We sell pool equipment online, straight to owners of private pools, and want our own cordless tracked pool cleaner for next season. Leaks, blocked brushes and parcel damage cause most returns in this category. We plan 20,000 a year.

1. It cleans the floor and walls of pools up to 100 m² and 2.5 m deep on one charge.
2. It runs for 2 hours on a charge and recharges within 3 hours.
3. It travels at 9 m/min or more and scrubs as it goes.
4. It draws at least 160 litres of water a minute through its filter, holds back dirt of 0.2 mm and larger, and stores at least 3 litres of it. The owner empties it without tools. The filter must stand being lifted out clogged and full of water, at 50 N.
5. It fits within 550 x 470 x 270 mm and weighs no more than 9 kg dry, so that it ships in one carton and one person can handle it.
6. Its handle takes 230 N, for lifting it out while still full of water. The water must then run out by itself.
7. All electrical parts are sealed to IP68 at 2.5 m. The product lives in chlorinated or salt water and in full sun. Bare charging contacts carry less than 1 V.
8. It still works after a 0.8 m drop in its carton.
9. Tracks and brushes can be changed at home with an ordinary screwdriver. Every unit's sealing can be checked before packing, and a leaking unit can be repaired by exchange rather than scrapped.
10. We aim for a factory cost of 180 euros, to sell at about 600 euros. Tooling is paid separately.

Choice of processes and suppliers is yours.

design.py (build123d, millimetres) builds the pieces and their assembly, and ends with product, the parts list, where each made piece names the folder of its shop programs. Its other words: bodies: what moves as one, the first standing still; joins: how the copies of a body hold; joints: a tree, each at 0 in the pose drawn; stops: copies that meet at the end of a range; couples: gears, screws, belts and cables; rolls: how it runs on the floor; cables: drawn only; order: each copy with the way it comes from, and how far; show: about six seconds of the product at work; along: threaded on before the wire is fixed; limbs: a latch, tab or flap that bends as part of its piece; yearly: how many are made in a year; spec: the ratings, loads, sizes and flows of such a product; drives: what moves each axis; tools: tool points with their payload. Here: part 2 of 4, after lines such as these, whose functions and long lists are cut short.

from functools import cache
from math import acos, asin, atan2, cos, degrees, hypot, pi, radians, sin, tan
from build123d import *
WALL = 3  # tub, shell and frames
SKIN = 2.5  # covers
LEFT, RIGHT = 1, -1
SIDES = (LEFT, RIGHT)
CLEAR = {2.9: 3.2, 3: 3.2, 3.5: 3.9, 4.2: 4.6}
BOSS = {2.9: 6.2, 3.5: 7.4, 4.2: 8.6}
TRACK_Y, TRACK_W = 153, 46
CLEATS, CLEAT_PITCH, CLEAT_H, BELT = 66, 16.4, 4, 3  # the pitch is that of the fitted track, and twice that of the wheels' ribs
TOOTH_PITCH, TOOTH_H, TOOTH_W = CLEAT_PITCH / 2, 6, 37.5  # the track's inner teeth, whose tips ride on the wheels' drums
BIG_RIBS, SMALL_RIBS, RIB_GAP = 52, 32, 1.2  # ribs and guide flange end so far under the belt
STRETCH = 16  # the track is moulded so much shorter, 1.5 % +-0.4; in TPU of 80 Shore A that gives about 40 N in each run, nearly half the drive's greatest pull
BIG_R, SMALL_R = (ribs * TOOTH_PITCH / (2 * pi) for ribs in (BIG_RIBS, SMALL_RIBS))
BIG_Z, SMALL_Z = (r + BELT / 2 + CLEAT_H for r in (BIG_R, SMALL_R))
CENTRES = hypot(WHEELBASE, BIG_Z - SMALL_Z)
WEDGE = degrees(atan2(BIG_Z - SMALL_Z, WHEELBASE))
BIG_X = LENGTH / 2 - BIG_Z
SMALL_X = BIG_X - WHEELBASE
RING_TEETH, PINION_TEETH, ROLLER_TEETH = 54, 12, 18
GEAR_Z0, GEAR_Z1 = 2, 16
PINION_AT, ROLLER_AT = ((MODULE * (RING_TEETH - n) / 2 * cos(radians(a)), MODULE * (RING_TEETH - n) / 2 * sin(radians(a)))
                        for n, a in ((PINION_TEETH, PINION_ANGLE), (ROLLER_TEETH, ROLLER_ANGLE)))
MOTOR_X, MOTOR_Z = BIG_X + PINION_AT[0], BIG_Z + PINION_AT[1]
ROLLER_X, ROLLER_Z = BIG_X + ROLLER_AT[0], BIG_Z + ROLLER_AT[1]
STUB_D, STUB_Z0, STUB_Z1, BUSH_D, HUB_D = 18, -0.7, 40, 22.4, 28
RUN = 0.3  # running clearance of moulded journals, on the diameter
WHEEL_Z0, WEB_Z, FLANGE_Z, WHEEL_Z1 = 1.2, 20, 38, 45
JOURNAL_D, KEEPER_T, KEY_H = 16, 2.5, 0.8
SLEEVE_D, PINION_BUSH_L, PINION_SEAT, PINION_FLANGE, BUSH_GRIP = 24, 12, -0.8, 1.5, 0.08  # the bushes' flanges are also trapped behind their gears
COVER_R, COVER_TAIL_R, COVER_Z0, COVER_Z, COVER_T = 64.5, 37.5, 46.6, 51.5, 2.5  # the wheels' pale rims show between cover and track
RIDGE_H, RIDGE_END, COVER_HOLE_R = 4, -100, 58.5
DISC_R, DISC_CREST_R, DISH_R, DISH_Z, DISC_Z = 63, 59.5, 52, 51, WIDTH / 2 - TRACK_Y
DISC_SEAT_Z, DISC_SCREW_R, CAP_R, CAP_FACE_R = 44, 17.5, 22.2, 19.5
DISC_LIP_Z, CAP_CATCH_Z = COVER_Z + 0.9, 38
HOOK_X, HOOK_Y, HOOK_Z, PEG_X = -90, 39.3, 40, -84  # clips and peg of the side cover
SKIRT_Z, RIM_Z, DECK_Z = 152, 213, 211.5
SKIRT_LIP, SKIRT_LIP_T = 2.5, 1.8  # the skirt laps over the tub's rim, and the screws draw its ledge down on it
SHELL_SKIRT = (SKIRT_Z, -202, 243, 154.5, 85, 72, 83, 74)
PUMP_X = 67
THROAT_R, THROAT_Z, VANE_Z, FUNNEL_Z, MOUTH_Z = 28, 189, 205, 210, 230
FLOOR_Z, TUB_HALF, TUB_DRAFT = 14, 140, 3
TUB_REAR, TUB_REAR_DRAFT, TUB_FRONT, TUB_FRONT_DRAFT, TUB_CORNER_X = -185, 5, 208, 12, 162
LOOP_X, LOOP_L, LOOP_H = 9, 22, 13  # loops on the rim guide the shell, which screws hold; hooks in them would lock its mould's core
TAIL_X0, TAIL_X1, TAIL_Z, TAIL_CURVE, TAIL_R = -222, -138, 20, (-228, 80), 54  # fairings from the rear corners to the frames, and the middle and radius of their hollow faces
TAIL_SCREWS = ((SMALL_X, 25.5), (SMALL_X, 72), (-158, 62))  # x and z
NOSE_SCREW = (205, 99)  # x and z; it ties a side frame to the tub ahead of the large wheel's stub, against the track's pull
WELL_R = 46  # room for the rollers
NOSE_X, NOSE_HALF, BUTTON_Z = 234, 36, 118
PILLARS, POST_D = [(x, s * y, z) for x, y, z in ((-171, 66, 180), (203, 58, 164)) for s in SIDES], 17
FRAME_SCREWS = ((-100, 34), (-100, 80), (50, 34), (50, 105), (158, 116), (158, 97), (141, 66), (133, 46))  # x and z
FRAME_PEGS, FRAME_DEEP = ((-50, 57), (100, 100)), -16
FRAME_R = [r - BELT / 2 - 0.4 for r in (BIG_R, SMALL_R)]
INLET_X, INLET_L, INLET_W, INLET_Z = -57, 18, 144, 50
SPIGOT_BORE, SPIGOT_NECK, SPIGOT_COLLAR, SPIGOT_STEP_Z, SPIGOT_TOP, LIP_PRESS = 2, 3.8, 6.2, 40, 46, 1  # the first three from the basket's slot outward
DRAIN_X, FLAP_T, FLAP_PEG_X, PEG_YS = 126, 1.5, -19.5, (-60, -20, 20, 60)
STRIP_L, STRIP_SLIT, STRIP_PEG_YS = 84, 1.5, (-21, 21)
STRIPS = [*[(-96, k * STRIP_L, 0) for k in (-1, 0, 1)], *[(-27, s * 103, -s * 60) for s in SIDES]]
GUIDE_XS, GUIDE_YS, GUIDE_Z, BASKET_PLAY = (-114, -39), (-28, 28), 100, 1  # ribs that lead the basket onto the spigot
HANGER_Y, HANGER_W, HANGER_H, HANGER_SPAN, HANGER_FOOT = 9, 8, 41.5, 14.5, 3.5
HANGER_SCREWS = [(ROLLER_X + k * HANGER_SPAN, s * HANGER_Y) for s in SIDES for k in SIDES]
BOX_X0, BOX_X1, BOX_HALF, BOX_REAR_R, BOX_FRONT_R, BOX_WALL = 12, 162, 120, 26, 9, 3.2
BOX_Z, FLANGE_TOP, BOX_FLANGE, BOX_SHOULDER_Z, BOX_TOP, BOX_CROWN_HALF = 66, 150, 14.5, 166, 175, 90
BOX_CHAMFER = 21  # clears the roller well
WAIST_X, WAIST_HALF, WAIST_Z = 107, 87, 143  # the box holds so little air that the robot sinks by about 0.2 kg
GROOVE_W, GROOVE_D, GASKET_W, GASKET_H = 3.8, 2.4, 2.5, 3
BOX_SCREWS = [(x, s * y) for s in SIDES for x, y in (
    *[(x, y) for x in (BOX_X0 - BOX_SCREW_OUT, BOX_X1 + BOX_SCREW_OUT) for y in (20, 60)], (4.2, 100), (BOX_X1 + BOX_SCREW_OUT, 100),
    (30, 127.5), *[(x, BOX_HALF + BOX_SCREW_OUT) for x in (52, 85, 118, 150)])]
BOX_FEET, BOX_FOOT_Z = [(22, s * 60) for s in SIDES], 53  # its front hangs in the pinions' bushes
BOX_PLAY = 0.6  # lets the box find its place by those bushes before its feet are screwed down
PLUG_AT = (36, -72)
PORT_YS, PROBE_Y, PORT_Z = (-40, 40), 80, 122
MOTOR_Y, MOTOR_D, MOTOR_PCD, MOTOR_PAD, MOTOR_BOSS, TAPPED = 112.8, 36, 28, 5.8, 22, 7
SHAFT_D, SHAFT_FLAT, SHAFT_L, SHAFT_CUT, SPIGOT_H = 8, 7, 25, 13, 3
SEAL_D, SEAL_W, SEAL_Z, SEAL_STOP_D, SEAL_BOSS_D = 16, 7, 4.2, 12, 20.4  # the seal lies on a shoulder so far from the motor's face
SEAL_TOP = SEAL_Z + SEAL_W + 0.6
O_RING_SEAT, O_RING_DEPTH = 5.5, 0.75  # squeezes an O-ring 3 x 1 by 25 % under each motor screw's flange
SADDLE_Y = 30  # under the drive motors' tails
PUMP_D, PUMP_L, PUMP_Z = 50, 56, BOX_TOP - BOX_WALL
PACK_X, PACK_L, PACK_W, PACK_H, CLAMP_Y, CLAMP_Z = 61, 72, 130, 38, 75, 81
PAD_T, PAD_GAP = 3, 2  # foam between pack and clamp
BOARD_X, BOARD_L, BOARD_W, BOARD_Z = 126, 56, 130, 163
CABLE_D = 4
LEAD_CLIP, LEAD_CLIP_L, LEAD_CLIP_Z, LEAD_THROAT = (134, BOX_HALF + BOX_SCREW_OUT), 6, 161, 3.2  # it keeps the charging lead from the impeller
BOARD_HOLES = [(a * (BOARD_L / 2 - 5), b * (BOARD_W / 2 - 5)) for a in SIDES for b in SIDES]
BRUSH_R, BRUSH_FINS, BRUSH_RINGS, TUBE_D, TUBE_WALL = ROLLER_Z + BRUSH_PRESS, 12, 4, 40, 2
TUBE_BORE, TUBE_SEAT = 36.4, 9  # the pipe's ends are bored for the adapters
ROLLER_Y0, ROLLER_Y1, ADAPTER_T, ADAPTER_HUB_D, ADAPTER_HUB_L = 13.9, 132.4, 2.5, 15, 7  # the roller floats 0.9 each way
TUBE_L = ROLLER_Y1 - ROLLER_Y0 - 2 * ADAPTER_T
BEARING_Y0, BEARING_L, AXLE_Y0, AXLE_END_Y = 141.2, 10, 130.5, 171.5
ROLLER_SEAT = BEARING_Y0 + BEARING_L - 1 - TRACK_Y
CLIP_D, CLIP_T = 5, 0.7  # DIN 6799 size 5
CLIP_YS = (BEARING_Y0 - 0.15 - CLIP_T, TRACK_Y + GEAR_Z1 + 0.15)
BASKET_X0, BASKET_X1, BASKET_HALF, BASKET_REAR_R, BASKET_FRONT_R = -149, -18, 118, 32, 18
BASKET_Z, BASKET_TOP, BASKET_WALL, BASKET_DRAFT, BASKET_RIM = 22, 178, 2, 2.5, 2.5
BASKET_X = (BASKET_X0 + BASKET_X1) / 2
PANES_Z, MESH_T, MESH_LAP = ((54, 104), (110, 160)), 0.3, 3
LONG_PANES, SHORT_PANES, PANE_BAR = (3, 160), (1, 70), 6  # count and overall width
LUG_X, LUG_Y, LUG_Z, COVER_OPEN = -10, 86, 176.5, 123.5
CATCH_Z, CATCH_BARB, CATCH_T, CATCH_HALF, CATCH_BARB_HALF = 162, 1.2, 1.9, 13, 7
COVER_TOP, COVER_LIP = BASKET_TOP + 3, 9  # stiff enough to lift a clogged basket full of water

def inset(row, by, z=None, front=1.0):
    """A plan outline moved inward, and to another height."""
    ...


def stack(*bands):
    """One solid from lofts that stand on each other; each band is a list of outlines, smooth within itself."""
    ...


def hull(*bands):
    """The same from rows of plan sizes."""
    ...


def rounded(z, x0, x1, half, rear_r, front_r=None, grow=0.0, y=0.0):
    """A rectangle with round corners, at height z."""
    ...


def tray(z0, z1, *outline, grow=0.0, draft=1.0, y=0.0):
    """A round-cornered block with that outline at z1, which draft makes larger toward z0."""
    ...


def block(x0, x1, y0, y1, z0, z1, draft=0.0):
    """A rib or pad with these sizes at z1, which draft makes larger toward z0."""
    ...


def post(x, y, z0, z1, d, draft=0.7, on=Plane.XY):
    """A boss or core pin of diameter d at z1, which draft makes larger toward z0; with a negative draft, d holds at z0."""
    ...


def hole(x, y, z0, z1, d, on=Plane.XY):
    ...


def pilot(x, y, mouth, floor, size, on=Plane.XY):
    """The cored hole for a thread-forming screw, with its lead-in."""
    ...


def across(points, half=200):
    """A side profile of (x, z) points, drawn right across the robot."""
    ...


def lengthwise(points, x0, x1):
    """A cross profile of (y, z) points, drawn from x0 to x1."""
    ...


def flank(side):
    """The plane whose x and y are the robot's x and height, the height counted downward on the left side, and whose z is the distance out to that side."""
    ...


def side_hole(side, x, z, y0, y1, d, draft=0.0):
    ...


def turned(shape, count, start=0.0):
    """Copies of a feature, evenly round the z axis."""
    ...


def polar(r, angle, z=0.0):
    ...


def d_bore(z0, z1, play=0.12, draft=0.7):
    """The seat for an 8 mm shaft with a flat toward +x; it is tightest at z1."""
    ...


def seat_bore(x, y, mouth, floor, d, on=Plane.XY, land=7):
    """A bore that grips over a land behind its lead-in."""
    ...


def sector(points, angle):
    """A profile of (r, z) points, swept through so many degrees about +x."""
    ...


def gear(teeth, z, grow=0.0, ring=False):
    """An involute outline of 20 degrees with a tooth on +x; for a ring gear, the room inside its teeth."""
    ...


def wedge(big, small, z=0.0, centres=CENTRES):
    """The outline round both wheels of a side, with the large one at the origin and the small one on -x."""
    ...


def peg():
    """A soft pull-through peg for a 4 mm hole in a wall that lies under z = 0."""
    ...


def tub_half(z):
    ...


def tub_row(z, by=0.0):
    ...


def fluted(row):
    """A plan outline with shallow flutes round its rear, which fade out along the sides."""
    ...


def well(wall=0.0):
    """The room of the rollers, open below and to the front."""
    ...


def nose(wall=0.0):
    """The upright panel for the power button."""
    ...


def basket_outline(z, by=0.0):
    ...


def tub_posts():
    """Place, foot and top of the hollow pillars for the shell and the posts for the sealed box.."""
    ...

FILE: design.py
def basket_guides():
    """Ribs that follow the basket's walls, and slope away above so that it finds its place from anywhere in the bay.."""
    def gap(z):
        return (BASKET_TOP - z) * tan(radians(BASKET_DRAFT)) - BASKET_PLAY

    low, high, knee = FLOOR_Z + WALL - 1, SKIRT_Z - 6, BASKET_Z + 8
    side = [(BASKET_HALF - gap(low), low), (BASKET_HALF - gap(GUIDE_Z), GUIDE_Z), (130, high - 10), (146, high), (146, low)]
    rear = [(BASKET_X0 + gap(low), low), (BASKET_X0 + gap(GUIDE_Z), GUIDE_Z), (-166, high - 6), (-196, high), (-196, low)]
    front = [(BASKET_X1 - gap(low), low), (BASKET_X1 - gap(knee), knee), (-6, 64), (-3, 64), (-2, low)]
    return [*[lengthwise([(s * y, z) for y, z in side], x - 2, x + 2) & block(x - 0.5, x + 0.5, 0, s * 200, low, high, 0.5) for x in GUIDE_XS for s in SIDES],
            *[across(points) & block(-200, 0, y - half, y + half, low, top, 0.5) for points, half, top in ((rear, 0.5, high), (front, 0.9, 64)) for y in GUIDE_YS]]


def tub_room():
    """The inside of the tub, with all that stands in it.."""
    floor, seat = FLOOR_Z + WALL, ROLLER_Z + HANGER_H
    standing = [*[post(x, y, foot, z, POST_D) for x, y, foot, z in tub_posts()], *basket_guides()]
    standing += [tray(floor - 1, SPIGOT_STEP_Z, *INLET_LINE, grow=SPIGOT_BORE + WALL), tray(floor - 1, SPIGOT_TOP, *INLET_LINE, grow=SPIGOT_NECK)]  # spigot of the suction mouth
    standing += [post(x, y, seat, seat + 13, BOSS[3.5]) for x, y in HANGER_SCREWS]
    for s in SIDES:  # ribs that carry the basket, and square seats for the side frames' screws
        standing.append(block(BASKET_X0 + 2, BASKET_X1 - 2, s * 86 - 0.9, s * 86 + 0.9, floor - 1, BASKET_Z, 1))
        standing += [block(x - 4.5, x + 4.5, s * frame_seat(z), s * (frame_seat(z) + 2), z - 5, z + 5) for x, z in FRAME_SCREWS]
    room = hull([tub_row(floor, WALL + 3), tub_row(floor + 3, WALL)], [tub_row(floor + 3, WALL), tub_row(SKIRT_Z + 1, WALL)])
    return (room + nose(WALL)).cut(well(WALL)).cut(*standing)


def tail_curve(s, wall=0.0):
    """The room behind a fairing's hollow face."""
    return post(TAIL_CURVE[0], s * TAIL_CURVE[1], TAIL_Z - 1, SKIRT_Z, 2 * (TAIL_R + wall), -1)


def behind_frame(s, x0, x1):
    """All that lies between the robot's middle and a side frame's back."""
    return lengthwise([(0, 0), *[(s * tub_half(z), z) for z in (0, 120)], (0, 120)], x0, x1)


def nose_boss(s):
    """It reaches from the tub's front corner to the side frame.."""
    return side_hole(s, *NOSE_SCREW, TRACK_Y - 40, TRACK_Y, BOSS[3.5], 1) & behind_frame(s, TUB_CORNER_X, NOSE_X)


def tail_fairing(s):
    """It carries a side frame's tail and the small wheel's stub. Its hollow, which opens toward the frame and lets its air out ahead."""
    def outline(by, lean):
        return BIG[s] * stack([wedge(FRAME_R[0] - by + grow, FRAME_R[1] - by + grow, z) for z, grow in ((-65, lean), (0, 0))])

    inboard, out = TAIL_CURVE[1] + 14, TRACK_Y - 3
    body = outline(0.5, 0.7) & block(TAIL_X0, TAIL_X1, s * inboard, s * out, 120, TAIL_Z, 1) & behind_frame(s, -250, 0)
    room = outline(0.5 + SKIN, -0.7) & block(TAIL_X0 + 2, 0, -s * (TAIL_Z + WALL), -s * 120, out, inboard, 0.6).moved(Location(flank(s)))
    bosses = [side_hole(s, x, z, inboard, out, BOSS[3.5] - 0.3, 0.6) for x, z in TAIL_SCREWS]
    webs = [block(x - 0.8, x + 0.8, -s * z, -s * 110, inboard, out, 0.6).moved(Location(flank(s))) for x, z in TAIL_SCREWS if x == SMALL_X and z > SMALL_Z]
    return body.cut(tail_curve(s), room.cut(tail_curve(s, WALL), *bosses, *webs), side_hole(s, SMALL_X, SMALL_Z, inboard, out, 11))  # a driver reaches the side cover's screw


def frame_seat(z):
    return tub_half(z - 5) - WALL - 0.05


INLET_LINE = (INLET_X - INLET_L / 2, INLET_X + INLET_L / 2, INLET_W / 2, 4)


def button_hole(out):
    return hole(0, BUTTON_Z, NOSE_X - WALL - 0.5, out, 16.2, Plane.YZ)


def loop_window(s, out):
    return block(LOOP_X - LOOP_L / 2 + 4, LOOP_X + LOOP_L / 2 - 4, s * (tub_half(SKIRT_Z) - WALL + 0.1), s * out, SKIRT_Z + 3, SKIRT_Z + LOOP_H - 4)


def make_tub():
    seat, lip, edge = ROLLER_Z + HANGER_H, tub_half(SKIRT_Z), [(FLOOR_Z, 6), (FLOOR_Z + 1.8, 1.8), (FLOOR_Z + 6, 0)]
    with BuildPart() as tub:
        add([stack([fluted(tub_row(z, by)) for z, by in edge], [fluted(tub_row(z)) for z in (edge[-1][0], SKIRT_Z - 1)]), nose(),
             hull([inset(SHELL_SKIRT, SKIRT_LIP_T + RUN, z) for z in (SKIRT_Z - SKIRT_LIP, SKIRT_Z)])])  # the rim fills the shell's skirt
        add([feature(s) for feature in (tail_fairing, nose_boss) for s in SIDES])
        add([well(), tub_room()], mode=Mode.SUBTRACT)
        add([block(LOOP_X - LOOP_L / 2, LOOP_X + LOOP_L / 2, s * (lip - 2.5), s * (lip - 0.3), SKIRT_Z, SKIRT_Z + LOOP_H, 1) - loop_window(s, TRACK_Y) for s in SIDES])
        # pillars rise past the rim and end in cups that centre the bosses on them; a hole beside each screw lets their air out
        add([post(x, y, SKIRT_Z, z, POST_D) for x, y, foot, z in tub_posts() if z > SKIRT_Z] + [post(x, y, z - 1, z + 2.5, 12, 2) for x, y, foot, z in tub_posts()])
        for x, y, foot, z in tub_posts():
            play = BOX_PLAY if z == BOX_FOOT_Z else 0
            add(post(x, y, foot - 1, z - WALL, POST_D - 4.6).fuse(hole(x, y, z - WALL, z, CLEAR[4.2] + play), post(x, y, z + 3, z, BOSS[4.2] - 0.3 + play, 8)), mode=Mode.SUBTRACT)
            add([hole(x, y + 5.1, z - WALL, z, 1.6), block(x - 1.5, x + 1.5, y + 3, y + 7, z + 3, z, 3)], mode=Mode.SUBTRACT)
        add([post(x, y, ROLLER_Z + WELL_R, seat, BOSS[3.5] + 0.6, 1) for x, y in HANGER_SCREWS])  # seats of the rollers' hangers
        with BuildSketch(Plane.XY.offset(FLOOR_Z)):  # drain slots, and holes for the pegs of flap and strips
            with Locations((DRAIN_X, 0)), GridLocations(0, INLET_W / 4, 1, 4):
                RectangleRounded(INLET_L, INLET_W / 4 - 4, 2)
            with Locations(*[(DRAIN_X + FLAP_PEG_X, y) for y in PEG_YS], *[Pos(x, y) * Rot(0, 0, angle) * Pos(0, along) for x, y, angle in STRIPS for along in STRIP_PEG_YS]):
                Circle(2)
        extrude(amount=WALL, mode=Mode.SUBTRACT)
        add([tray(FLOOR_Z - 1, INLET_Z, *INLET_LINE, grow=SPIGOT_BORE), button_hole(NOSE_X + 1),
             *[pilot(x, y, seat, seat + 10.5, 3.5) for x, y in HANGER_SCREWS],
             *[pilot(x, -s * z, tub_half(z), TUB_HALF - 11.7, 3.5, flank(s)) for s in SIDES for x, z in (*TAIL_SCREWS, NOSE_SCREW)],
             *[side_hole(s, x, z, TUB_HALF - 6, TRACK_Y, d) for s in SIDES for x, z, d in TUB_SIDE_HOLES]], mode=Mode.SUBTRACT)
    return tub.part


TUB_SIDE_HOLES = [*[(x, z, CLEAR[3.5]) for x, z in FRAME_SCREWS], *[(x, z, 6.1) for x, z in FRAME_PEGS], (MOTOR_X, MOTOR_Z, SLEEVE_D + 1)]


def frame_back(y):
    """The z of a side frame's back, which lies on the tub's leaning wall, at y above the large wheel's axis."""
    return tub_half(BIG_Z + y) - TRACK_Y


def tail_seat(z):
    return frame_back(z - BIG_Z) + WALL + 0.5


FRAME_BACK = Plane((0, 0, frame_back(0)), x_dir=(1, 0, 0), z_dir=(0, -sin(radians(TUB_DRAFT)), cos(radians(TUB_DRAFT))))
ALONG_WEDGE = Plane.XY.rotated((0, 0, WEDGE))


def hook_window(s):
    """The room under a hook's barb, which opens through the frame's back.."""
    return lengthwise([(s * (HOOK_Y + y), z) for y, z in ((-0.6, FRAME_DEEP), (-0.1, HOOK_Z), (4.5, HOOK_Z), (7.5, FRAME_DEEP))], HOOK_X - 6.5, HOOK_X + 6.5).rotate(Axis.Z, WEDGE)


@cache
def make_side_frame_right():
    """The large wheel's axis is the origin; x and y are the robot's x and height."""
    def at(x, z):
        return x - BIG_X, z - BIG_Z

    def ahead_of(plane):
        return Solid.make_box(1000, 400, 100, Plane(plane.from_local_coords((-600, -200, 0)), x_dir=plane.x_dir, z_dir=plane.z_dir))

    deep, (big, small) = FRAME_DEEP, FRAME_R
    rim = stack([wedge(big + 0.3, small + 0.3, deep), wedge(big, small, STUB_Z0)]).rotate(Axis.Z, WEDGE)
    pan = stack([wedge(big - SKIN - 0.3, small - SKIN - 0.3, deep), wedge(big - SKIN, small - SKIN, 0)]).rotate(Axis.Z, WEDGE)
    stubs = ((0, 0), at(SMALL_X, SMALL_Z))
    with BuildPart() as frame:
        add(rim)
        add(pan & ahead_of(FRAME_BACK.offset(WALL)), mode=Mode.SUBTRACT)
        for stub, count, half in zip(stubs, (8, 6), (1.8, 1.5)):  # ribs carry each stub's moment to the rim, and lugs key its bush
            add([(Pos(*stub) * rib) & rim for rib in turned(block(5, 110, -half, half, deep, STUB_Z0, 1), count)])
            with Locations(stub):
                add([post(0, 0, deep, STUB_Z1, STUB_D, 0.65), *turned(block(5, 13.5, -1.4, 1.4, STUB_Z0 - 1, STUB_Z0 + KEY_H, 1), 2)])
        add(post(0, 0, deep, STUB_Z0, 49, 1) - post(0, 0, 0, deep, 42.6, 1))
        add([post(*at(x, z), deep, tail_seat(z), BOSS[3.5] + 1) for x, z in (*TAIL_SCREWS, NOSE_SCREW)])
        add([post(*at(x, z), deep, frame_back(z - BIG_Z) + 13, BOSS[3.5]) for x, z in FRAME_SCREWS])
        add([post(*PINION_AT, deep, PINION_SEAT, SLEEVE_D + 6, 1), post(*ROLLER_AT, deep, ROLLER_SEAT, 16, 1)])
        add(post(PEG_X, 0, deep, COVER_Z - COVER_T, 14, on=ALONG_WEDGE))
        for s in SIDES:  # sprung hooks for the side cover
            hook = [(HOOK_Y - 3.9, deep), (HOOK_Y - 0.6, deep), (HOOK_Y - 0.1, HOOK_Z), (HOOK_Y + 0.9, HOOK_Z), (HOOK_Y + 0.9, HOOK_Z + 1), (HOOK_Y - 1.2, HOOK_Z + 5), (HOOK_Y - 2.2, HOOK_Z + 5)]
            wide = stack([Wire.make_polygon([(HOOK_X + k * w, s * y, z) for k, y in ((-1, 20), (1, 20), (1, 50), (-1, 50))]) for z, w in ((deep, 5.6), (HOOK_Z + 6, 5))])
            add((lengthwise([(s * y, z) for y, z in hook], HOOK_X - 7, HOOK_X + 7) & wide).rotate(Axis.Z, WEDGE))
            add(hook_window(s), mode=Mode.SUBTRACT)
        for x in (-300, -235, -150):
            reach = small - SKIN + 0.5 + (big - small) * (1 + x / CENTRES)
            add(block(x - 0.9, x + 0.9, -reach, reach, deep, STUB_Z0 - 0.8, 1).rotate(Axis.Z, WEDGE))
        add(ahead_of(FRAME_BACK), mode=Mode.INTERSECT)
        add([post(*at(x, z), frame_back(z - BIG_Z) + 1, frame_back(z - BIG_Z) - 1.9, 5.8, 1) for x, z in FRAME_PEGS])
        add([post(x, y, deep, STUB_Z1 - WALL, STUB_D - 5, 0.65) for x, y in stubs], mode=Mode.SUBTRACT)
        add(post(0, 0, STUB_Z1 - 1, STUB_Z1 - 14, BOSS[4.2] - 0.6))
        add([pilot(0, 0, STUB_Z1, STUB_Z1 - 14, 4.2), hole(*stubs[1], STUB_Z1 - WALL, STUB_Z1, CLEAR[3.5])], mode=Mode.SUBTRACT)
        add(turned(block(5, 7.4, -1.6, 1.6, STUB_Z1 + 1, STUB_Z1 - 1.5), 2), mode=Mode.SUBTRACT)  # key of the retaining disc
        add([pilot(*at(x, z), frame_back(z - BIG_Z), frame_back(z - BIG_Z) + 13, 3.5) for x, z in FRAME_SCREWS], mode=Mode.SUBTRACT)
        add([seat_bore(*PINION_AT, PINION_SEAT, deep, SLEEVE_D - BUSH_GRIP), seat_bore(*ROLLER_AT, ROLLER_SEAT, deep, SHAFT_D + 2 - BUSH_GRIP)], mode=Mode.SUBTRACT)
        add([hole(*at(x, z), deep, tail_seat(z), CLEAR[3.5]) for x, z in (*TAIL_SCREWS, NOSE_SCREW)], mode=Mode.SUBTRACT)
        add([post(*PINION_AT, 0, PINION_SEAT, SLEEVE_D + 4, 5), post(*ROLLER_AT, 0, ROLLER_SEAT, 15.6, 2)], mode=Mode.SUBTRACT)  # room for the bushes' flanges
        add(post(PEG_X, 0, COVER_Z, frame_back(0) + WALL, 9, 0.65, ALONG_WEDGE), mode=Mode.SUBTRACT)
    return frame.part


def make_side_frame_left():
    with BuildPart() as frame:
        add(mirror(make_side_frame_right(), Plane.XZ, mode=Mode.PRIVATE))
    return frame.part


def track_places(count, centres):
    """Even places round the track's middle line, from the front of its large end; x points outward."""
    lean = asin((BIG_R - SMALL_R) / centres)
    nose_, run, places = BIG_R * (pi / 2 + lean), centres * cos(lean), []
    pitch = 2 * (nose_ + run + SMALL_R * (pi / 2 - lean)) / count
    for k in range(count):
        s, side = min(k, count - k) * pitch, 1 if k <= count / 2 else -1
        angle = s / BIG_R if s <= nose_ else pi / 2 + lean + max(s - nose_ - run, 0) / SMALL_R
        along = min(max(s - nose_, 0), run) / run
        spot = polar(BIG_R + (SMALL_R - BIG_R) * along, side * degrees(angle)) - Vector(centres * along, 0, 0)
        places.append(Location(spot, (0, 0, side * degrees(angle))))
    return places


def make_track():
    """Drawn as moulded: the wheels pull each of its ends out by a quarter of STRETCH"""
    out, top, centres = BELT / 2, BELT / 2 + CLEAT_H, CENTRES - STRETCH / 2
    lip = [(out - 1, 4), (top - 0.1, 2.5), (top, 1.5), (top - 1.5, 0.5)]
    with BuildPart() as track:
        with BuildSketch():
            add(Face(wedge(BIG_R + out, SMALL_R + out, 0, centres), [wedge(BIG_R - out, SMALL_R - out, 0, centres)]))
            with Locations(*track_places(CLEATS, centres)):
                Polygon(*[(x, -y) for x, y in lip], *lip[::-1], align=None)
        extrude(amount=TRACK_W)
        with BuildSketch():
            with Locations(*track_places(2 * CLEATS, centres)):
                Polygon((-out - TOOTH_H, -1.4), (0, -2.5), (0, 2.5), (-out - TOOTH_H, 1.4), align=None)
        extrude(amount=TOOTH_W)
    return track.part


def drum_radius(pitch_r):
    return pitch_r - BELT / 2 - TOOTH_H - 0.2


def wheel_blank(pitch_r, ribs, web_z):
    """Ribs for the track's teeth round a thin drum, a guide flange, a web and a hub."""
    r, drum_r = pitch_r - BELT / 2 - RIB_GAP, drum_radius(pitch_r)
    with BuildPart() as wheel:
        add(post(0, 0, FLANGE_Z + 1, WHEEL_Z0, 2 * drum_r, 0.65))
        add(turned(block(drum_r - 1, r - 0.45, -0.85, 0.85, FLANGE_Z + 1, WHEEL_Z0, 0.65), ribs, 180 / ribs))
        with BuildSketch(Plane.XZ):
            Polygon((0, FLANGE_Z), (r, FLANGE_Z), (r, FLANGE_Z + 2.5), (r - 0.1, WHEEL_Z1 - 0.8), (r - 0.9, WHEEL_Z1), (r - 2.3, WHEEL_Z1),
                    (r - 2.5, FLANGE_Z + 2.5), (0, FLANGE_Z + 2.5), align=None)
        revolve(axis=Axis.Z)
        add(post(0, 0, FLANGE_Z + 3, web_z + WALL, 2 * drum_r - 5.2, 0.65), mode=Mode.SUBTRACT)
        add(post(0, 0, web_z, STUB_Z1 - 0.3, HUB_D - 0.4, 0.65))
        add(turned(block(HUB_D / 2 - 1, drum_r - 1.5, -0.8, 0.8, web_z + 1, 34, 0.7), 6))
    return wheel.part


def wheel_bore():
    return post(0, 0, 0, STUB_Z1, BUSH_D + RUN, 0.8) + post(0, 0, WHEEL_Z0 - 0.5, WHEEL_Z0 + 0.5, BUSH_D + RUN + 0.8, 45)


def make_large_wheel():
    with BuildPart() as wheel:
        add(wheel_blank(BIG_R, BIG_RIBS, WEB_Z))
        # the ring gear, the hub, drain holes and the disc's bosses
        add(stack([gear(RING_TEETH, WHEEL_Z0, 0.1, ring=True), gear(RING_TEETH, WEB_Z, -0.07, ring=True)]), mode=Mode.SUBTRACT)
        add(post(0, 0, WEB_Z + 1, WHEEL_Z0, HUB_D - 0.4, 0.65))
        add(turned(post(DISC_SCREW_R, 0, WEB_Z + 1, DISC_SEAT_Z, BOSS[2.9] - 0.4, 0.65) + block(HUB_D / 2 - 1, DISC_SCREW_R - 1, -1.8, 1.8, WEB_Z + 1, STUB_Z1 - 1, 0.7), 3))
        add(turned(post(DISC_SCREW_R, 0, WEB_Z - 1, 32, 2.6, 1) + pilot(DISC_SCREW_R, 0, DISC_SEAT_Z, 33.5, 2.9), 3), mode=Mode.SUBTRACT)
        add([wheel_bore(), *turned(hole(39, 0, WEB_Z, WEB_Z + WALL, 22), 6, 30)], mode=Mode.SUBTRACT)
    return wheel.part


def make_small_wheel():
    with BuildPart() as wheel:
        add(wheel_blank(SMALL_R, SMALL_RIBS, WEB_Z))
        add(post(0, 0, 0, WEB_Z, 2 * drum_radius(SMALL_R) - 5.2, 0.6), mode=Mode.SUBTRACT)
        add(post(0, 0, WEB_Z + 1, WHEEL_Z0, HUB_D - 0.4, 0.65))
        add([wheel_bore(), *turned(hole(24, 0, WEB_Z, WEB_Z + WALL, 10), 6, 30)], mode=Mode.SUBTRACT)
    return wheel.part


def make_wheel_bush():
    with BuildPart() as bush:
        add([hole(0, 0, STUB_Z0, WHEEL_Z0 - 0.2, HUB_D), post(0, 0, 0, STUB_Z1, BUSH_D, 0.8)])
        chamfer(bush.edges().group_by(Axis.Z)[-1], 0.5)
        add(post(0, 0, STUB_Z0 - 1, STUB_Z1, STUB_D + 0.25, 0.65), mode=Mode.SUBTRACT)
        add(turned(block(5, 15, -1.55, 1.55, STUB_Z0, STUB_Z0 + KEY_H + 0.1), 2), mode=Mode.SUBTRACT)
    return bush.part


def make_retaining_disc():
    with BuildPart() as disc:
        Cylinder(13, KEEPER_T, align=(Align.CENTER, Align.CENTER, Align.MIN))
        chamfer(disc.edges().group_by(Axis.Z)[-1], 0.5)
        add(turned(block(5.2, 7.2, -1.45, 1.45, 1, -1.3), 2))
        add(hole(0, 0, 0, KEEPER_T, CLEAR[4.2]), mode=Mode.SUBTRACT)
    return disc.part


def cover_body(wall=0.0):
    """The side cover as a solid, or the room in it: a rim, and a low roof that runs out toward the large wheel."""
    low, top = COVER_Z0 - bool(wall), COVER_Z - wall

    def profile(x, ridge, s=1):
        r = COVER_R + (COVER_R - COVER_TAIL_R) * x / CENTRES - wall
        return [(x, s * r, low), (x, s * (r - 0.08), top - 0.9), (x, s * (r - 1.1), top), (x, 0, top + ridge)]

    def section(x, ridge):
        return Wire.make_polygon(profile(x, ridge) + profile(x, ridge, -1)[2::-1])

    stations = ((-CENTRES, RIDGE_H), (RIDGE_END, 0), (0, 0))
    ends = [Solid.revolve(Face(Wire.make_polygon([*profile(x, ridge, s), (x, 0, low)])), 180, Axis((x, 0, 0), (0, 0, 1))) for (x, ridge), s in zip(stations[::2], SIDES)]
    return stack(*[[section(*a), section(*b)] for a, b in zip(stations, stations[1:])]).fuse(*ends)


def make_side_cover():
    under = COVER_Z - COVER_T
    with BuildPart() as cover:
        add(cover_body())
        add(cover_body(COVER_T), mode=Mode.SUBTRACT)
        add(hole(0, 0, COVER_Z0, DISC_Z, 2 * COVER_HOLE_R), mode=Mode.SUBTRACT)
        # boss and thrust ring at the small wheel, locating spigot and loops for the frame's hooks
        add([post(-CENTRES, 0, under + RIDGE_H, STUB_Z1, BOSS[3.5]), post(-CENTRES, 0, under + RIDGE_H + 0.2, STUB_Z1 + 0.1, 26.5) - post(-CENTRES, 0, STUB_Z1, DISC_Z, 22.6)])
        add(pilot(-CENTRES, 0, STUB_Z1, under + RIDGE_H - 1, 3.5), mode=Mode.SUBTRACT)
        add(post(PEG_X, 0, under + 0.5, under - 5, 9.7, 2) - post(PEG_X, 0, under - 6, under, 6.2, 1))
        for s in SIDES:
            add(block(HOOK_X - 9, HOOK_X + 9, s * (HOOK_Y + 0.1), s * (HOOK_Y + 1.8), under + 0.5, HOOK_Z - 4, 0.6))
            add(block(HOOK_X - 5.6, HOOK_X + 5.6, s * (HOOK_Y - 1), s * (HOOK_Y + 3), HOOK_Z - 0.1, HOOK_Z + 5), mode=Mode.SUBTRACT)
    return cover.part


def make_wheel_disc():
    t, seat, lip = 2, DISC_SEAT_Z, DISC_LIP_Z
    ledge, recess = DISH_Z - t, CAP_R - 1.2

    def rib(z, half, inner):
        return rounded(z, inner, 80, half, half - 0.3)

    window = [(16.5, seat), (CAP_FACE_R + 0.3, seat), (CAP_FACE_R + 0.3, seat + t), (16.5, seat + t)]  # for the cap's barbs
    face = [(CAP_R + 0.3, DISH_Z), (DISH_R, DISH_Z), (DISC_CREST_R - 1, DISC_Z), (DISC_CREST_R + 1, DISC_Z), (DISC_R, lip + 1), (DISC_R, lip)]
    back = [(DISC_R - 2.2, lip), (DISC_CREST_R - 0.3, DISC_Z - t), (DISH_R + 0.8, ledge), (CAP_R + 2.2, ledge), (recess + t, ledge - t), (recess + t - 0.1, seat)]
    with BuildPart() as disc:
        with BuildSketch(Plane.XZ) as section:
            Polygon(*face, *back, (HUB_D / 2, seat), (HUB_D / 2, seat + t), (recess, seat + t), (recess, ledge), (CAP_R + 0.3, ledge), align=None)
            fillet(section.vertices().filter_by(lambda v: v.X in (DISH_R, DISH_R + 0.8)), 7)
            fillet(section.vertices().filter_by(lambda v: v.Y == DISC_Z), 1.5)
        revolve(axis=Axis.Z)
        ribs = stack([rib(DISH_Z - 0.5, 6.4, 25), rib(DISH_Z + 2.4, 4.4, 27), rib(DISH_Z + 3.6, 2.8, 28.8)]) & post(0, 0, DISC_Z, DISH_Z - 1, 2 * DISH_R + 1.4, 48)
        add(turned(ribs, 3))
        add(turned(tray(ledge - 1, DISH_Z + 0.9, 29.5, DISH_R - 1, 2, 1.7, draft=30), 3), mode=Mode.SUBTRACT)
        add(turned(tray(DISC_Z, DISH_Z + 2.7, 31, DISH_R + 2.5, 0.9, 0.8, draft=20), 3), mode=Mode.SUBTRACT)  # groove along each rib
        tab = [(CAP_FACE_R + 0.3, seat), (CAP_FACE_R + 0.4, CAP_CATCH_Z), (CAP_R - 0.4, CAP_CATCH_Z), (CAP_R, seat)]  # the barbs catch under these
        add(turned(sector(tab, 30) & block(0, 30, -3, 3, seat, CAP_CATCH_Z, 1), 3, 60))
        add([*turned(hole(DISC_SCREW_R, 0, seat, seat + t, CLEAR[2.9]), 3), *turned(sector(window, 22), 3, 60)], mode=Mode.SUBTRACT)
    return disc.part

def cap_notches():
    """Three notches in the cap's rim, which take a blade to prise it off and reach down to the ramps of its barbs."""
    return turned(sector([(CAP_FACE_R + 0.2, CAP_CATCH_Z), (CAP_R + 1, CAP_CATCH_Z - 2), (CAP_R + 1.3, DISH_Z + 2), (CAP_FACE_R, DISH_Z + 2)], 19), 3, 60)


def make_hub_cap():
    ledge, top, catch = DISH_Z - 2, DISH_Z + 3, CAP_CATCH_Z
    leg = [(18.1, ledge), (18.5, catch - 2.9), (19.3, catch - 2.9), (CAP_FACE_R + 1, catch - 0.9), (CAP_FACE_R + 1, ledge)]
    with BuildPart() as cap:
        with BuildSketch(Plane.XZ):
            Polygon((0, top + 0.4), (CAP_FACE_R - 1, top), (CAP_FACE_R, top - 1), (CAP_FACE_R + 0.1, DISH_Z - 0.3), (CAP_R, DISH_Z - 0.3), (CAP_R, ledge),
                    (17.9, ledge), (17.7, top - 1.6), (0, top - 1.3), align=None)
        revolve(axis=Axis.Z)
        add(turned(sector(leg, 18) & block(0, 30, -2.5, 2.5, ledge, catch - 3, 0.8), 3, 60))
        add(cap_notches(), mode=Mode.SUBTRACT)
    return cap.part


def make_pinion():
    """Its long hub runs in the side frame and reaches in to the motor's shaft.."""
    end = MOTOR_Y + SHAFT_L - TRACK_Y
    start, floor, journal = end - SHAFT_CUT + 0.3, end + 2.5, JOURNAL_D / 2 - 0.1
    with BuildPart() as pinion:
        add(stack([gear(PINION_TEETH, GEAR_Z0, 0.05), gear(PINION_TEETH, GEAR_Z1, -0.1)]))
        with BuildSketch(Plane.XZ):
            Polygon((0, start), (6.2, start), (6.7, start + 0.5), (6.9, end), (journal - 0.1, floor + 1), (journal, 1), (journal + 0.5, GEAR_Z0), (0, GEAR_Z0), align=None)
        revolve(axis=Axis.Z)
        add([post(0, 0, GEAR_Z1, floor, 9.6, 1), post(0, 0, GEAR_Z1, GEAR_Z0 + 2.5, 15.5, 1)], mode=Mode.SUBTRACT)
        add([d_bore(start, end), hole(0, 0, end, floor, CLEAR[3])], mode=Mode.SUBTRACT)
    return pinion.part


def make_pinion_bush():
    """It carries the pinion, and reaches through the tub onto the boss of the motor's seal: so it holds the motor in line, and keeps grit from the seal.."""
    out, bore, socket = SLEEVE_D / 2, JOURNAL_D / 2 + 0.05, (SEAL_BOSS_D - BUSH_GRIP) / 2
    top, boss = PINION_SEAT + PINION_FLANGE, MOTOR_Y + SEAL_TOP - TRACK_Y
    land, end = PINION_SEAT - 2.4, boss - 4
    with BuildPart() as bush:
        with BuildSketch(Plane.XZ):
            Polygon((bore, top), (out + 1.5, top), (out + 1.4, PINION_SEAT), (out, PINION_SEAT), (out, land), (out - 0.45, end), (socket + 0.6, end), (socket + 0.06, end + 0.9),
                    (socket, boss), (socket - 0.2, top - PINION_BUSH_L - 2), (bore + 0.13, top - PINION_BUSH_L), align=None)
        revolve(axis=Axis.Z)
    return bush.part


def make_roller_gear():
    hub, web = BEARING_Y0 + BEARING_L + 0.2 - TRACK_Y, GEAR_Z0 + WALL
    with BuildPart() as wheel:
        add(stack([gear(ROLLER_TEETH, GEAR_Z0, 0.05), gear(ROLLER_TEETH, GEAR_Z1, -0.1)]))
        add(post(0, 0, GEAR_Z1, web, 27.5, 1), mode=Mode.SUBTRACT)
        add([post(0, 0, GEAR_Z0, GEAR_Z1, 12.6, 1), hole(0, 0, hub, GEAR_Z0, 13)])
        add(d_bore(GEAR_Z1, hub), mode=Mode.SUBTRACT)
    return wheel.part


def make_roller_shaft():
    """A stub that stays in the side frame and drives a roller's outer end. Its z is the distance from the robot's middle.."""
    flat = SHAFT_FLAT - SHAFT_D / 2
    with BuildPart() as shaft:
        add(hole(0, 0, AXLE_Y0, AXLE_END_Y, SHAFT_D))
        chamfer(shaft.edges().group_by(Axis.Z)[0] + shaft.edges().group_by(Axis.Z)[-1], 0.5)
        add([hole(0, 0, y - 0.05, y + CLIP_T + 0.05, 10) - hole(0, 0, 0, AXLE_END_Y, CLIP_D) for y in CLIP_YS], mode=Mode.SUBTRACT)
        add([block(flat, 6, -5, 5, 0, CLIP_YS[0]), block(flat, 6, -5, 5, BEARING_Y0 + BEARING_L + 0.2, AXLE_END_Y)], mode=Mode.SUBTRACT)
    return shaft.part


def make_roller_tube():
    with BuildPart() as tube:
        with BuildSketch():
            Circle(TUBE_D / 2)
            Circle(TUBE_D / 2 - TUBE_WALL, mode=Mode.SUBTRACT)
        extrude(amount=TUBE_L)
        for end, way in ((0, 1), (TUBE_L, -1)):
            seat = end + way * TUBE_SEAT
            add([hole(0, 0, end, seat, TUBE_BORE), post(0, 0, seat, seat + way * 2, TUBE_BORE, -15)], mode=Mode.SUBTRACT)
    return tube.part


def make_roller_adapter():
    """It is cemented into the tube's end. The outer one takes the shaft's flat and the inner one runs in the hanger, so they need no lining up.."""
    plug, top, hub, end = TUBE_BORE / 2 - 0.05, ADAPTER_T + TUBE_SEAT - 1, ADAPTER_HUB_D / 2, -ADAPTER_HUB_L
    with BuildPart() as adapter:
        with BuildSketch(Plane.XZ):
            Polygon((0, end), (hub - 0.7, end), (hub - 0.07, end + 0.7), (hub, 0), (23, 0), (23, ADAPTER_T), (plug, ADAPTER_T), (plug - 0.08, top - 1), (plug - 0.6, top),
                    (plug - 2, top), (plug - 2.2, ADAPTER_T), (6.5, ADAPTER_T), (6.3, top), (0, top), align=None)
        revolve(axis=Axis.Z)
        add(turned(block(5.5, plug - 1.5, -0.7, 0.7, 1, top - 1, 1), 6, 30))
        add([d_bore(top, end + 1), d_bore(end - 0.2, end + 1, draft=40), *turned(hole(12.5, 0, 0, ADAPTER_T, 5), 3, 60)], mode=Mode.SUBTRACT)  # the holes flood the tube
    return adapter.part


def make_brush_ring():
    sleeve, wide = TUBE_D / 2 + 2.5, TUBE_L / BRUSH_RINGS
    with BuildPart() as ring:
        with BuildSketch():
            with Locations(*[Rot(0, 0, 360 * k / BRUSH_FINS) for k in range(BRUSH_FINS)]):
                Polygon((sleeve - 1, -0.9), (BRUSH_R, -0.45), (BRUSH_R, 0.45), (sleeve - 1, 0.9), align=None)
        extrude(amount=wide - 1.5)
        add(hole(0, 0, 0, wide, 2 * sleeve))
        add(hole(0, 0, 0, wide, TUBE_D - 1), mode=Mode.SUBTRACT)  # drawn unstretched
    return ring.part


def make_roller_hanger():
    """The inner bearing of one roller, with its axis as the origin."""
    eye, neck = ADAPTER_HUB_D / 2 + 2.7, HANGER_H - HANGER_FOOT
    with BuildPart() as hanger:
        with BuildSketch(Plane.XZ):
            Circle(eye)
            Rectangle(2 * eye - 1, neck + 1, align=(Align.CENTER, Align.MIN))
        extrude(amount=HANGER_W / 2, both=True, taper=1)
        add(block(-HANGER_SPAN - 4, HANGER_SPAN + 4, -HANGER_W / 2, HANGER_W / 2, neck, HANGER_H))
        for s in SIDES:
            pocket = block(2.7 - eye, eye - 2.7, 0, -s * neck, HANGER_W, 1.2, 1).moved(Location(flank(s))) - side_hole(s, 0, 0, 0, HANGER_W, 2 * eye - 0.3, 1)
            add([pocket, side_hole(s, 0, 0, HANGER_W, 0, ADAPTER_HUB_D + RUN, 0.7)], mode=Mode.SUBTRACT)
        add([hole(k * HANGER_SPAN, 0, neck, HANGER_H, CLEAR[3.5]) for k in SIDES], mode=Mode.SUBTRACT)
    return hanger.part


def make_flap():
    """A non-return flap over a slot at the origin, pegged along one edge.."""
    with BuildPart() as flap:
        with BuildSketch():
            with Locations((FLAP_PEG_X / 2 + 4, 0)):
                RectangleRounded(INLET_L - FLAP_PEG_X, INLET_W + 8, 3)
        extrude(amount=FLAP_T)
        with Locations(*[(FLAP_PEG_X, y) for y in PEG_YS]):
            add(peg())
    return flap.part


def make_suction_strip():
    """A slit skirt on a pegged foot, upside down.."""
    half, high = (STRIP_L - STRIP_SLIT) / 2, FLOOR_Z - 1.5
    with BuildPart() as strip:
        add(across([(-6, 0), (6, 0), (6, 2), (1.2, 2), (0.6, high), (-0.6, high), (-1.2, 2), (-6, 2)], half))
        add([block(-2, 2, s * STRIP_L / 6 - STRIP_SLIT / 2, s * STRIP_L / 6 + STRIP_SLIT / 2, high + 1, 3.5, 2) for s in SIDES], mode=Mode.SUBTRACT)
        with Locations(*[(0, y) for y in STRIP_PEG_YS]):
            add(peg())
    return strip.part


def make_inlet_seal():
    """It is stretched over the spigot's neck. Its lip leans inward, so that the flow presses it to the basket."""
    def side(*points):
        rings = [rounded(z, *INLET_LINE, grow=grow) for grow, z in points]
        return stack(*map(list, zip(rings, rings[1:])))

    tip, grip = INLET_Z + LIP_PRESS, SPIGOT_NECK - 0.15
    with BuildPart() as seal:
        add(side((SPIGOT_COLLAR, SPIGOT_STEP_Z), (SPIGOT_COLLAR - 0.1, SPIGOT_TOP), (SPIGOT_NECK + 0.3, tip)))
        add([side((grip + 0.1, SPIGOT_STEP_Z), (grip, SPIGOT_TOP)), side((SPIGOT_COLLAR - 1.4, SPIGOT_TOP), (SPIGOT_NECK - 0.6, tip))], mode=Mode.SUBTRACT)
    return seal.part


# ---------------------------------------------------------------- sealed box

BOX_LINE = (BOX_X0, BOX_X1, BOX_HALF, BOX_REAR_R, BOX_FRONT_R)
MOTOR_HOLES = [polar(MOTOR_PCD / 2, 90 * k) for k in range(4)]
DRIVE_HOLES = [p for p in MOTOR_HOLES if p.Y < 1]  # a drive motor is held by three: over its boss the mould's core must pass
PORT_FACE = Plane((BOX_X1 - (FLANGE_TOP - PORT_Z) * tan(radians(1)), 0, PORT_Z), x_dir=(0, 1, 0), z_dir=(cos(radians(1)), 0, -sin(radians(1))))


def box_outline(z, grow=0.0):
    return rounded(z, *BOX_LINE, grow=grow)


def box_body(wall=0.0):
    """The sealed box under its flange, or the room in it."""
    floor, corner = BOX_Z + wall, BOX_X1 - BOX_CHAMFER - wall * 0.41
    body = stack([box_outline(z, -wall - (FLANGE_TOP - z) * tan(radians(1))) for z in (floor, FLANGE_TOP)])
    waist = [tray(BOX_Z - 1, WAIST_Z + wall, -50, WAIST_X, 50, 6, grow=wall, y=s * (WAIST_HALF + 50)) for s in SIDES]
    return body.cut(across([(corner - 5, floor - 5), (corner + 40, floor - 5), (corner + 40, floor + 40)]), *waist)


def port_holes(out):
    """For two M8 panel sockets and the water sensor, all with an M10 thread."""
    return [hole(y, PORT_Z, PORT_FACE.origin.X - BOX_WALL - 0.5, out, 10.2, Plane.YZ) for y in (*PORT_YS, PROBE_Y)]


def seal_seat():
    """The bore for a shaft seal, with its shoulder and lead-in; z is measured from the motor's face."""
    return hole(0, 0, SPIGOT_H - 0.5, SEAL_Z, SEAL_STOP_D).fuse(hole(0, 0, SEAL_Z, SEAL_TOP, SEAL_D), post(0, 0, SEAL_TOP + 0.4, SEAL_TOP - 0.8, SEAL_D, 30))


def screw_seat():
    """The hole for a motor screw and the recess for its O-ring, measured likewise."""
    return hole(0, 0, 0, MOTOR_PAD, CLEAR[3]) + hole(0, 0, MOTOR_PAD - O_RING_DEPTH, MOTOR_PAD, O_RING_SEAT)


def motor_holes(s, out):
    """The seats of one drive motor's seal and screws."""
    face = flank(s).offset(MOTOR_Y).location * Pos(MOTOR_X, -s * MOTOR_Z)
    return [face * seal_seat(), *[face * Pos(p.X, -s * p.Y) * (screw_seat() + hole(0, 0, MOTOR_PAD, out - MOTOR_Y, 7.2)) for p in DRIVE_HOLES]]


def make_motor_box():
    floor, under = BOX_Z + BOX_WALL, FLANGE_TOP - 4.4
    with BuildPart() as box:
        add(box_body())
        add(stack([box_outline(under, BOX_FLANGE - 0.1), box_outline(FLANGE_TOP, BOX_FLANGE)]))
        add([post(x, y, under + 1, FLANGE_TOP - 12, BOSS[3.5]) for x, y in BOX_SCREWS])
        add([post(x, y, BOX_Z + 1, BOX_FOOT_Z, BOSS[4.2] - 0.6) for x, y in BOX_FEET])
        half = MOTOR_PCD / 2 - MOTOR_BOSS / 2 - 0.05  # three pads carry a drive motor's face and centre its boss
        pads = [block(MOTOR_X + p.X - half, MOTOR_X + p.X + half, s * MOTOR_Y, s * BOX_HALF, BOX_Z, MOTOR_Z + p.Y + half) for s in SIDES for p in DRIVE_HOLES]
        saddles = [block(MOTOR_X - 13, MOTOR_X + 14, s * SADDLE_Y - 1, s * SADDLE_Y + 1, BOX_Z, MOTOR_Z - 11, 1) - side_hole(s, MOTOR_X, MOTOR_Z, 0, 60, MOTOR_D - 0.1) for s in SIDES]
        add(box_body(BOX_WALL).cut(*pads, *saddles), mode=Mode.SUBTRACT)
        add(stack([box_outline(z, GROOVE_W / 2 + 0.5) for z in (FLANGE_TOP - GROOVE_D, FLANGE_TOP)])
            - stack([box_outline(z, 0.5 - GROOVE_W / 2) for z in (under, FLANGE_TOP + 1)]), mode=Mode.SUBTRACT)
        for s in SIDES:  # seats of the drive motors and their seals
            add(side_hole(s, MOTOR_X, MOTOR_Z, MOTOR_Y + SEAL_Z, MOTOR_Y + SEAL_TOP, SEAL_BOSS_D, 1))
            add(motor_holes(s, BOX_HALF + 9), mode=Mode.SUBTRACT)
            # the battery's cradle and the bosses of its clamp
            add(post(PACK_X, s * CLAMP_Y, floor - 1, CLAMP_Z, BOSS[3.5]))
            add(pilot(PACK_X, s * CLAMP_Y, CLAMP_Z, floor, 3.5), mode=Mode.SUBTRACT)
            add([block(PACK_X + k * (PACK_L / 2 + 0.5), PACK_X + k * (PACK_L / 2 + 2.2), s * 20, s * 60, floor - 1, floor + 8, 1) for k in SIDES])
            add(block(PACK_X - 25, PACK_X + 25, s * (PACK_W / 2 + 0.5), s * (PACK_W / 2 + 2.2), floor - 1, floor + 8, 1))
        add([pilot(x, y, FLANGE_TOP, FLANGE_TOP - 12, 3.5) for x, y in BOX_SCREWS], mode=Mode.SUBTRACT)
        add([pilot(x, y, BOX_FOOT_Z, BOX_Z, 4.2) for x, y in BOX_FEET], mode=Mode.SUBTRACT)
        add(port_holes(BOX_X1), mode=Mode.SUBTRACT)
    return box.part


def make_box_gasket():
    """Drawn unsqueezed.."""
    with BuildPart() as gasket:
        with BuildSketch():
            add(Face(box_outline(0, 0.5 + GASKET_W / 2), [box_outline(0, 0.5 - GASKET_W / 2)]))
        extrude(amount=GASKET_H)
    return gasket.part


def box_dome(wall=0.0):
    """The cover's two steps, or the room under them."""
    def step(top, half, by):
        line = (BOX_X0 + 2, BOX_X1 - 2, half, BOX_REAR_R - 2, BOX_FRONT_R)
        r = 5 - wall
        rings = [rounded(z, *line, grow=-wall - by - g) for z, g in ((FLANGE_TOP, -0.6), (top - wall - r, 0), (top - wall - 0.3 * r, 0.3 * r), (top - wall, r))]
        return stack(rings[:2], rings[1:])
    return step(BOX_SHOULDER_Z, BOX_HALF - 2, 0) + step(BOX_TOP, BOX_CROWN_HALF, 0.6)


def lead_room():
    """The room under the barbs of the lead's clip, which opens through the flange, outside the gasket.."""
    (x, y), long, wide = LEAD_CLIP, LEAD_CLIP_L / 2 + 0.2, CABLE_D / 2 + 0.2
    return block(x - long, x + long, y - wide, y + wide, FLANGE_TOP - 1, LEAD_CLIP_Z, 3)


def lead_clip():
    """Two jaws, between whose barbs the lead's soft jacket is pressed down.."""
    (x, y), half, top = LEAD_CLIP, LEAD_THROAT / 2, LEAD_CLIP_Z + 2.5
    mouth = [(half, LEAD_CLIP_Z - 1), (half + 0.05, LEAD_CLIP_Z + 1), (half + 1.2, top)]
    jaws = block(x - LEAD_CLIP_L / 2, x + LEAD_CLIP_L / 2, y - half - 3, y + half + 3, FLANGE_TOP + 1, top, 1)
    return jaws - lengthwise([(y + k * out, z) for k in SIDES for out, z in mouth[::k]], x - LEAD_CLIP_L, x + LEAD_CLIP_L)


def make_box_cover():
    flange = FLANGE_TOP + BOX_WALL
    with BuildPart() as cover:
        add([stack([box_outline(FLANGE_TOP, BOX_FLANGE), box_outline(flange, BOX_FLANGE - 0.1)]), box_dome()])
        add([post(x, y, flange - 1, flange + 2, 9.8, 3) for x, y in BOX_SCREWS])
        add([across([(x + 4.2, flange - 1), (x + 4.2, flange + 1.8), (BOX_X0 + 3, flange + 7), (BOX_X0 + 3, flange - 1)], 0.8).moved(Pos(0, y, 0)) for x, y in BOX_SCREWS if x < BOX_X0])
        add([lengthwise([(y - 12, flange - 1), (y - 12, flange), (y, flange + 2), (y + 12, flange), (y + 12, flange - 1)], x - 0.6, x + 0.6) for x, y in BOX_SCREWS if x < BOX_X0 and abs(y) < BOX_CROWN_HALF])
        add(post(*PLUG_AT, BOX_TOP - 1, BOX_TOP + 1, 19.6, 20) - post(*PLUG_AT, BOX_TOP + 2, BOX_TOP, 17, 10))  # the rim round the test plug
        add(lead_clip())
        add([box_dome(BOX_WALL), lead_room()], mode=Mode.SUBTRACT)
        add([hole(x, y, FLANGE_TOP, flange, CLEAR[3.5]) + hole(x, y, flange, flange + 2, 7.2) for x, y in BOX_SCREWS], mode=Mode.SUBTRACT)
        add(hole(*PLUG_AT, PUMP_Z, BOX_TOP, 10), mode=Mode.SUBTRACT)
        # seat of the pump motor and its seal, ribs that centre the flow guide, bosses of the board
        add([post(PUMP_X, 0, BOX_TOP - 1, PUMP_Z + SEAL_TOP, SEAL_BOSS_D, 1), *[post(PUMP_X + p.X, p.Y, BOX_TOP - 1, PUMP_Z + MOTOR_PAD, 8.4, 5) for p in MOTOR_HOLES]])
        with Locations((PUMP_X, 0, PUMP_Z)):
            add([hole(0, 0, 0, SPIGOT_H - 0.3, SEAL_D), seal_seat(), *[Pos(p) * screw_seat() for p in MOTOR_HOLES]], mode=Mode.SUBTRACT)
        add([rib.moved(Pos(PUMP_X, 0, 0)) for rib in turned(block(THROAT_R + 2.8, THROAT_R + 9, -0.9, 0.9, BOX_TOP - 1, THROAT_Z + 5, 1), 4, 45)])
        add(post(PUMP_X, 0, THROAT_Z + 6, THROAT_Z + 1.5, 2 * THROAT_R + 5, 35), mode=Mode.SUBTRACT)
        add([post(BOARD_X + x, y, PUMP_Z + 1, BOARD_Z, BOSS[2.9]) for x, y in BOARD_HOLES])
        add([pilot(BOARD_X + x, y, BOARD_Z, PUMP_Z, 2.9) for x, y in BOARD_HOLES], mode=Mode.SUBTRACT)
    return cover.part


def clamp_arch(half_x, wall=0.0):
    top, leg = BOX_Z + BOX_WALL + PACK_H + PAD_GAP + wall, PACK_W / 2 + 0.5 + wall
    return block(PACK_X - half_x, PACK_X + half_x, -leg, leg, CLAMP_Z, top, 1.5)


def make_battery_clamp():
    with BuildPart() as clamp:
        add([clamp_arch(14, SKIN), block(PACK_X - 15, PACK_X + 15, -CLAMP_Y - 6, CLAMP_Y + 6, CLAMP_Z, CLAMP_Z + SKIN, 1.5)])
        add([clamp_arch(20), *[hole(PACK_X, s * CLAMP_Y, CLAMP_Z, CLAMP_Z + SKIN, CLEAR[3.5]) for s in SIDES]], mode=Mode.SUBTRACT)
    return clamp.part


# A pitch of 39 mm moves about 185 litres a minute against 0.04 bar at 2800 rpm, for about 0.11 N m with the drag of blades and seal
BLADES, BLADE_SWEEP, BLADE_RISE, BLADE_T, IMPELLER_HUB = 4, 70, 7.5, 2, 15


def blade(reach, below, above):
    """A helical band about the blade's middle surface; z is measured from the pump motor's face."""
    start, steps = THROAT_Z + 4.5 - PUMP_Z, 8
    spots = [k / steps for k in range(steps + 1)]
    return stack([Wire.make_polygon([polar(r, -BLADE_SWEEP * t, start + BLADE_RISE * t + dz) for r, dz in
                                     ((IMPELLER_HUB / 2 - 1, -below), (reach, -below), (reach, above), (IMPELLER_HUB / 2 - 1, above))]) for t in spots])


def make_impeller():
    start, floor, top = SHAFT_L - SHAFT_CUT + 0.3, SHAFT_L + 2.5, VANE_Z - 1.2 - PUMP_Z
    with BuildPart() as impeller:
        add(post(0, 0, start, top, IMPELLER_HUB - 0.4))
        add(turned(blade(IMPELLER_HUB, 22, 0) - post(0, 0, top, 0, IMPELLER_HUB - 1.4), BLADES), mode=Mode.SUBTRACT)  # draft under the blades
        add(turned(blade(THROAT_R - 0.9, BLADE_T / 2, BLADE_T / 2), BLADES))
        add([d_bore(start, SHAFT_L), hole(0, 0, SHAFT_L, floor, CLEAR[3]), post(0, 0, top, floor, 9, 2)], mode=Mode.SUBTRACT)
    return impeller.part


def make_main_board():
    with BuildPart() as board:
        with BuildSketch():
            RectangleRounded(BOARD_L, BOARD_W, 3)
            with Locations(*BOARD_HOLES):
                Circle(CLEAR[3] / 2, mode=Mode.SUBTRACT)
        extrude(amount=1.6)
    return board.part


# ---------------------------------------------------------------- filter basket

BASKET_LINE = (BASKET_X0, BASKET_X1, BASKET_HALF, BASKET_REAR_R, BASKET_FRONT_R)
SHORT_PANE_X = BASKET_X + (BASKET_REAR_R - BASKET_FRONT_R) / 2
PANE_MIDDLE = (PANES_Z[0][0] + PANES_Z[-1][1]) / 2


def basket_walls():
    """The inner face of each flat wall, with z pointing in and y up from the middle of its panes."""
    lean, back = radians(BASKET_DRAFT), BASKET_WALL + (BASKET_TOP - PANE_MIDDLE) * tan(radians(BASKET_DRAFT))
    faces = [((BASKET_X1 - back, 0), (-1, 0), LONG_PANES), ((BASKET_X0 + back, 0), (1, 0), LONG_PANES),
             *[((SHORT_PANE_X, s * (BASKET_HALF - back)), (0, -s), SHORT_PANES) for s in SIDES]]
    return [(Plane((x, y, PANE_MIDDLE), x_dir=(-b, a, 0), z_dir=(a * cos(lean), b * cos(lean), sin(lean))), panes) for (x, y), (a, b), panes in faces]


def panes(wall, count, wide, out=4):
    """The windows of one wall, from so far outside it.."""
    pitch = (wide + PANE_BAR) / count
    with BuildPart() as windows:
        with BuildSketch(wall.offset(0.2)):
            for z0, z1 in PANES_Z:
                with Locations((0, (z0 + z1) / 2 - PANE_MIDDLE)), GridLocations(pitch, 0, count, 1):
                    RectangleRounded(pitch - PANE_BAR, z1 - z0, 4)
        extrude(amount=out, dir=(-wall.z_dir.X, -wall.z_dir.Y, 0))
    return windows.part


def make_basket():
    room, flange_x = SPIGOT_COLLAR + 2, BOX_X0 - BOX_FLANGE - BASKET_PLAY
    chimney = (INLET_X + FLAP_PEG_X - 5, INLET_X + INLET_L / 2 + room, INLET_W / 2 + room, 8)
    with BuildPart() as basket:
        add(stack([basket_outline(BASKET_Z), basket_outline(BASKET_TOP)]))
        add(tray(BASKET_TOP - 2.5, BASKET_TOP, *BASKET_LINE, grow=BASKET_RIM, draft=0))
        add([block(BASKET_X0 - BASKET_RIM + 0.15, BASKET_X0 + 1.5, y - 0.9, y + 0.9, BASKET_TOP - 1, CATCH_Z, 0.6) for y in (-5.5, 0, 5.5)])  # for the catch
        for y in [s * LUG_Y + k * 7 for s in SIDES for k in SIDES]:
            add([block(BASKET_X1, LUG_X + 8, y - 1.5, y + 1.5, LUG_Z - 1.5, BASKET_TOP), side_hole(LEFT, LUG_X, LUG_Z, y - 1.5, y + 1.5, 7)])
        # carried by its handle, the robot hangs nose down; gussets then rest the basket on the sealed box's flange
        gusset = across([(BASKET_X1 - 4, 110), (flange_x, FLANGE_TOP - 3), (flange_x, BASKET_TOP - 1), (BASKET_X1 - 4, BASKET_TOP - 1)])
        add([gusset & block(-30, 0, y - 0.6, y + 0.6, BASKET_TOP, 110, 0.6) for y in (LUG_Y + 7, -LUG_Y - 7)])
        add([side_hole(s, LUG_X, LUG_Z, LUG_Y - 9, LUG_Y + 9, 2.92) for s in SIDES], mode=Mode.SUBTRACT)
        add(stack([basket_outline(z, BASKET_WALL) for z in (BASKET_Z + BASKET_WALL, BASKET_TOP + 1)]), mode=Mode.SUBTRACT)
        add([panes(wall, *size) for wall, size in basket_walls()], mode=Mode.SUBTRACT)
        # the inlet chimney, which fits over the tub's spigot and carries the flap
        add(tray(BASKET_Z + 1, INLET_Z + WALL, *chimney, grow=BASKET_WALL))
        add([tray(BASKET_Z - 1, INLET_Z, *chimney), tray(BASKET_Z - 0.1, BASKET_Z + 1.8, *chimney, grow=0.2, draft=45)], mode=Mode.SUBTRACT)
        with BuildSketch(Plane.XY.offset(INLET_Z)):
            with Locations((INLET_X, 0)):
                RectangleRounded(INLET_L, INLET_W, 4)
            with Locations(*[(INLET_X + FLAP_PEG_X, y) for y in PEG_YS]):
                Circle(2)
        extrude(amount=WALL, mode=Mode.SUBTRACT)
    return basket.part


CATCH_ARM = [(BASKET_X0 - BASKET_RIM - 0.3 - out, z) for out, z in (
    (CATCH_T, COVER_TOP), (CATCH_T + 0.3, CATCH_Z - 3), (CATCH_T + 3.5, CATCH_Z - 9), (CATCH_T + 1.7, CATCH_Z - 9), (0.4, CATCH_Z - 4.1), (0, COVER_TOP))]


def catch_window():
    """The room over the catch's barb, which opens through the cover.."""
    return across([(BASKET_X0 - BASKET_RIM + x, z) for x, z in ((-0.4, COVER_TOP + 2), (-0.15, CATCH_Z - 0.1), (2.2, CATCH_Z - 0.1), (3, COVER_TOP + 2))], CATCH_BARB_HALF)
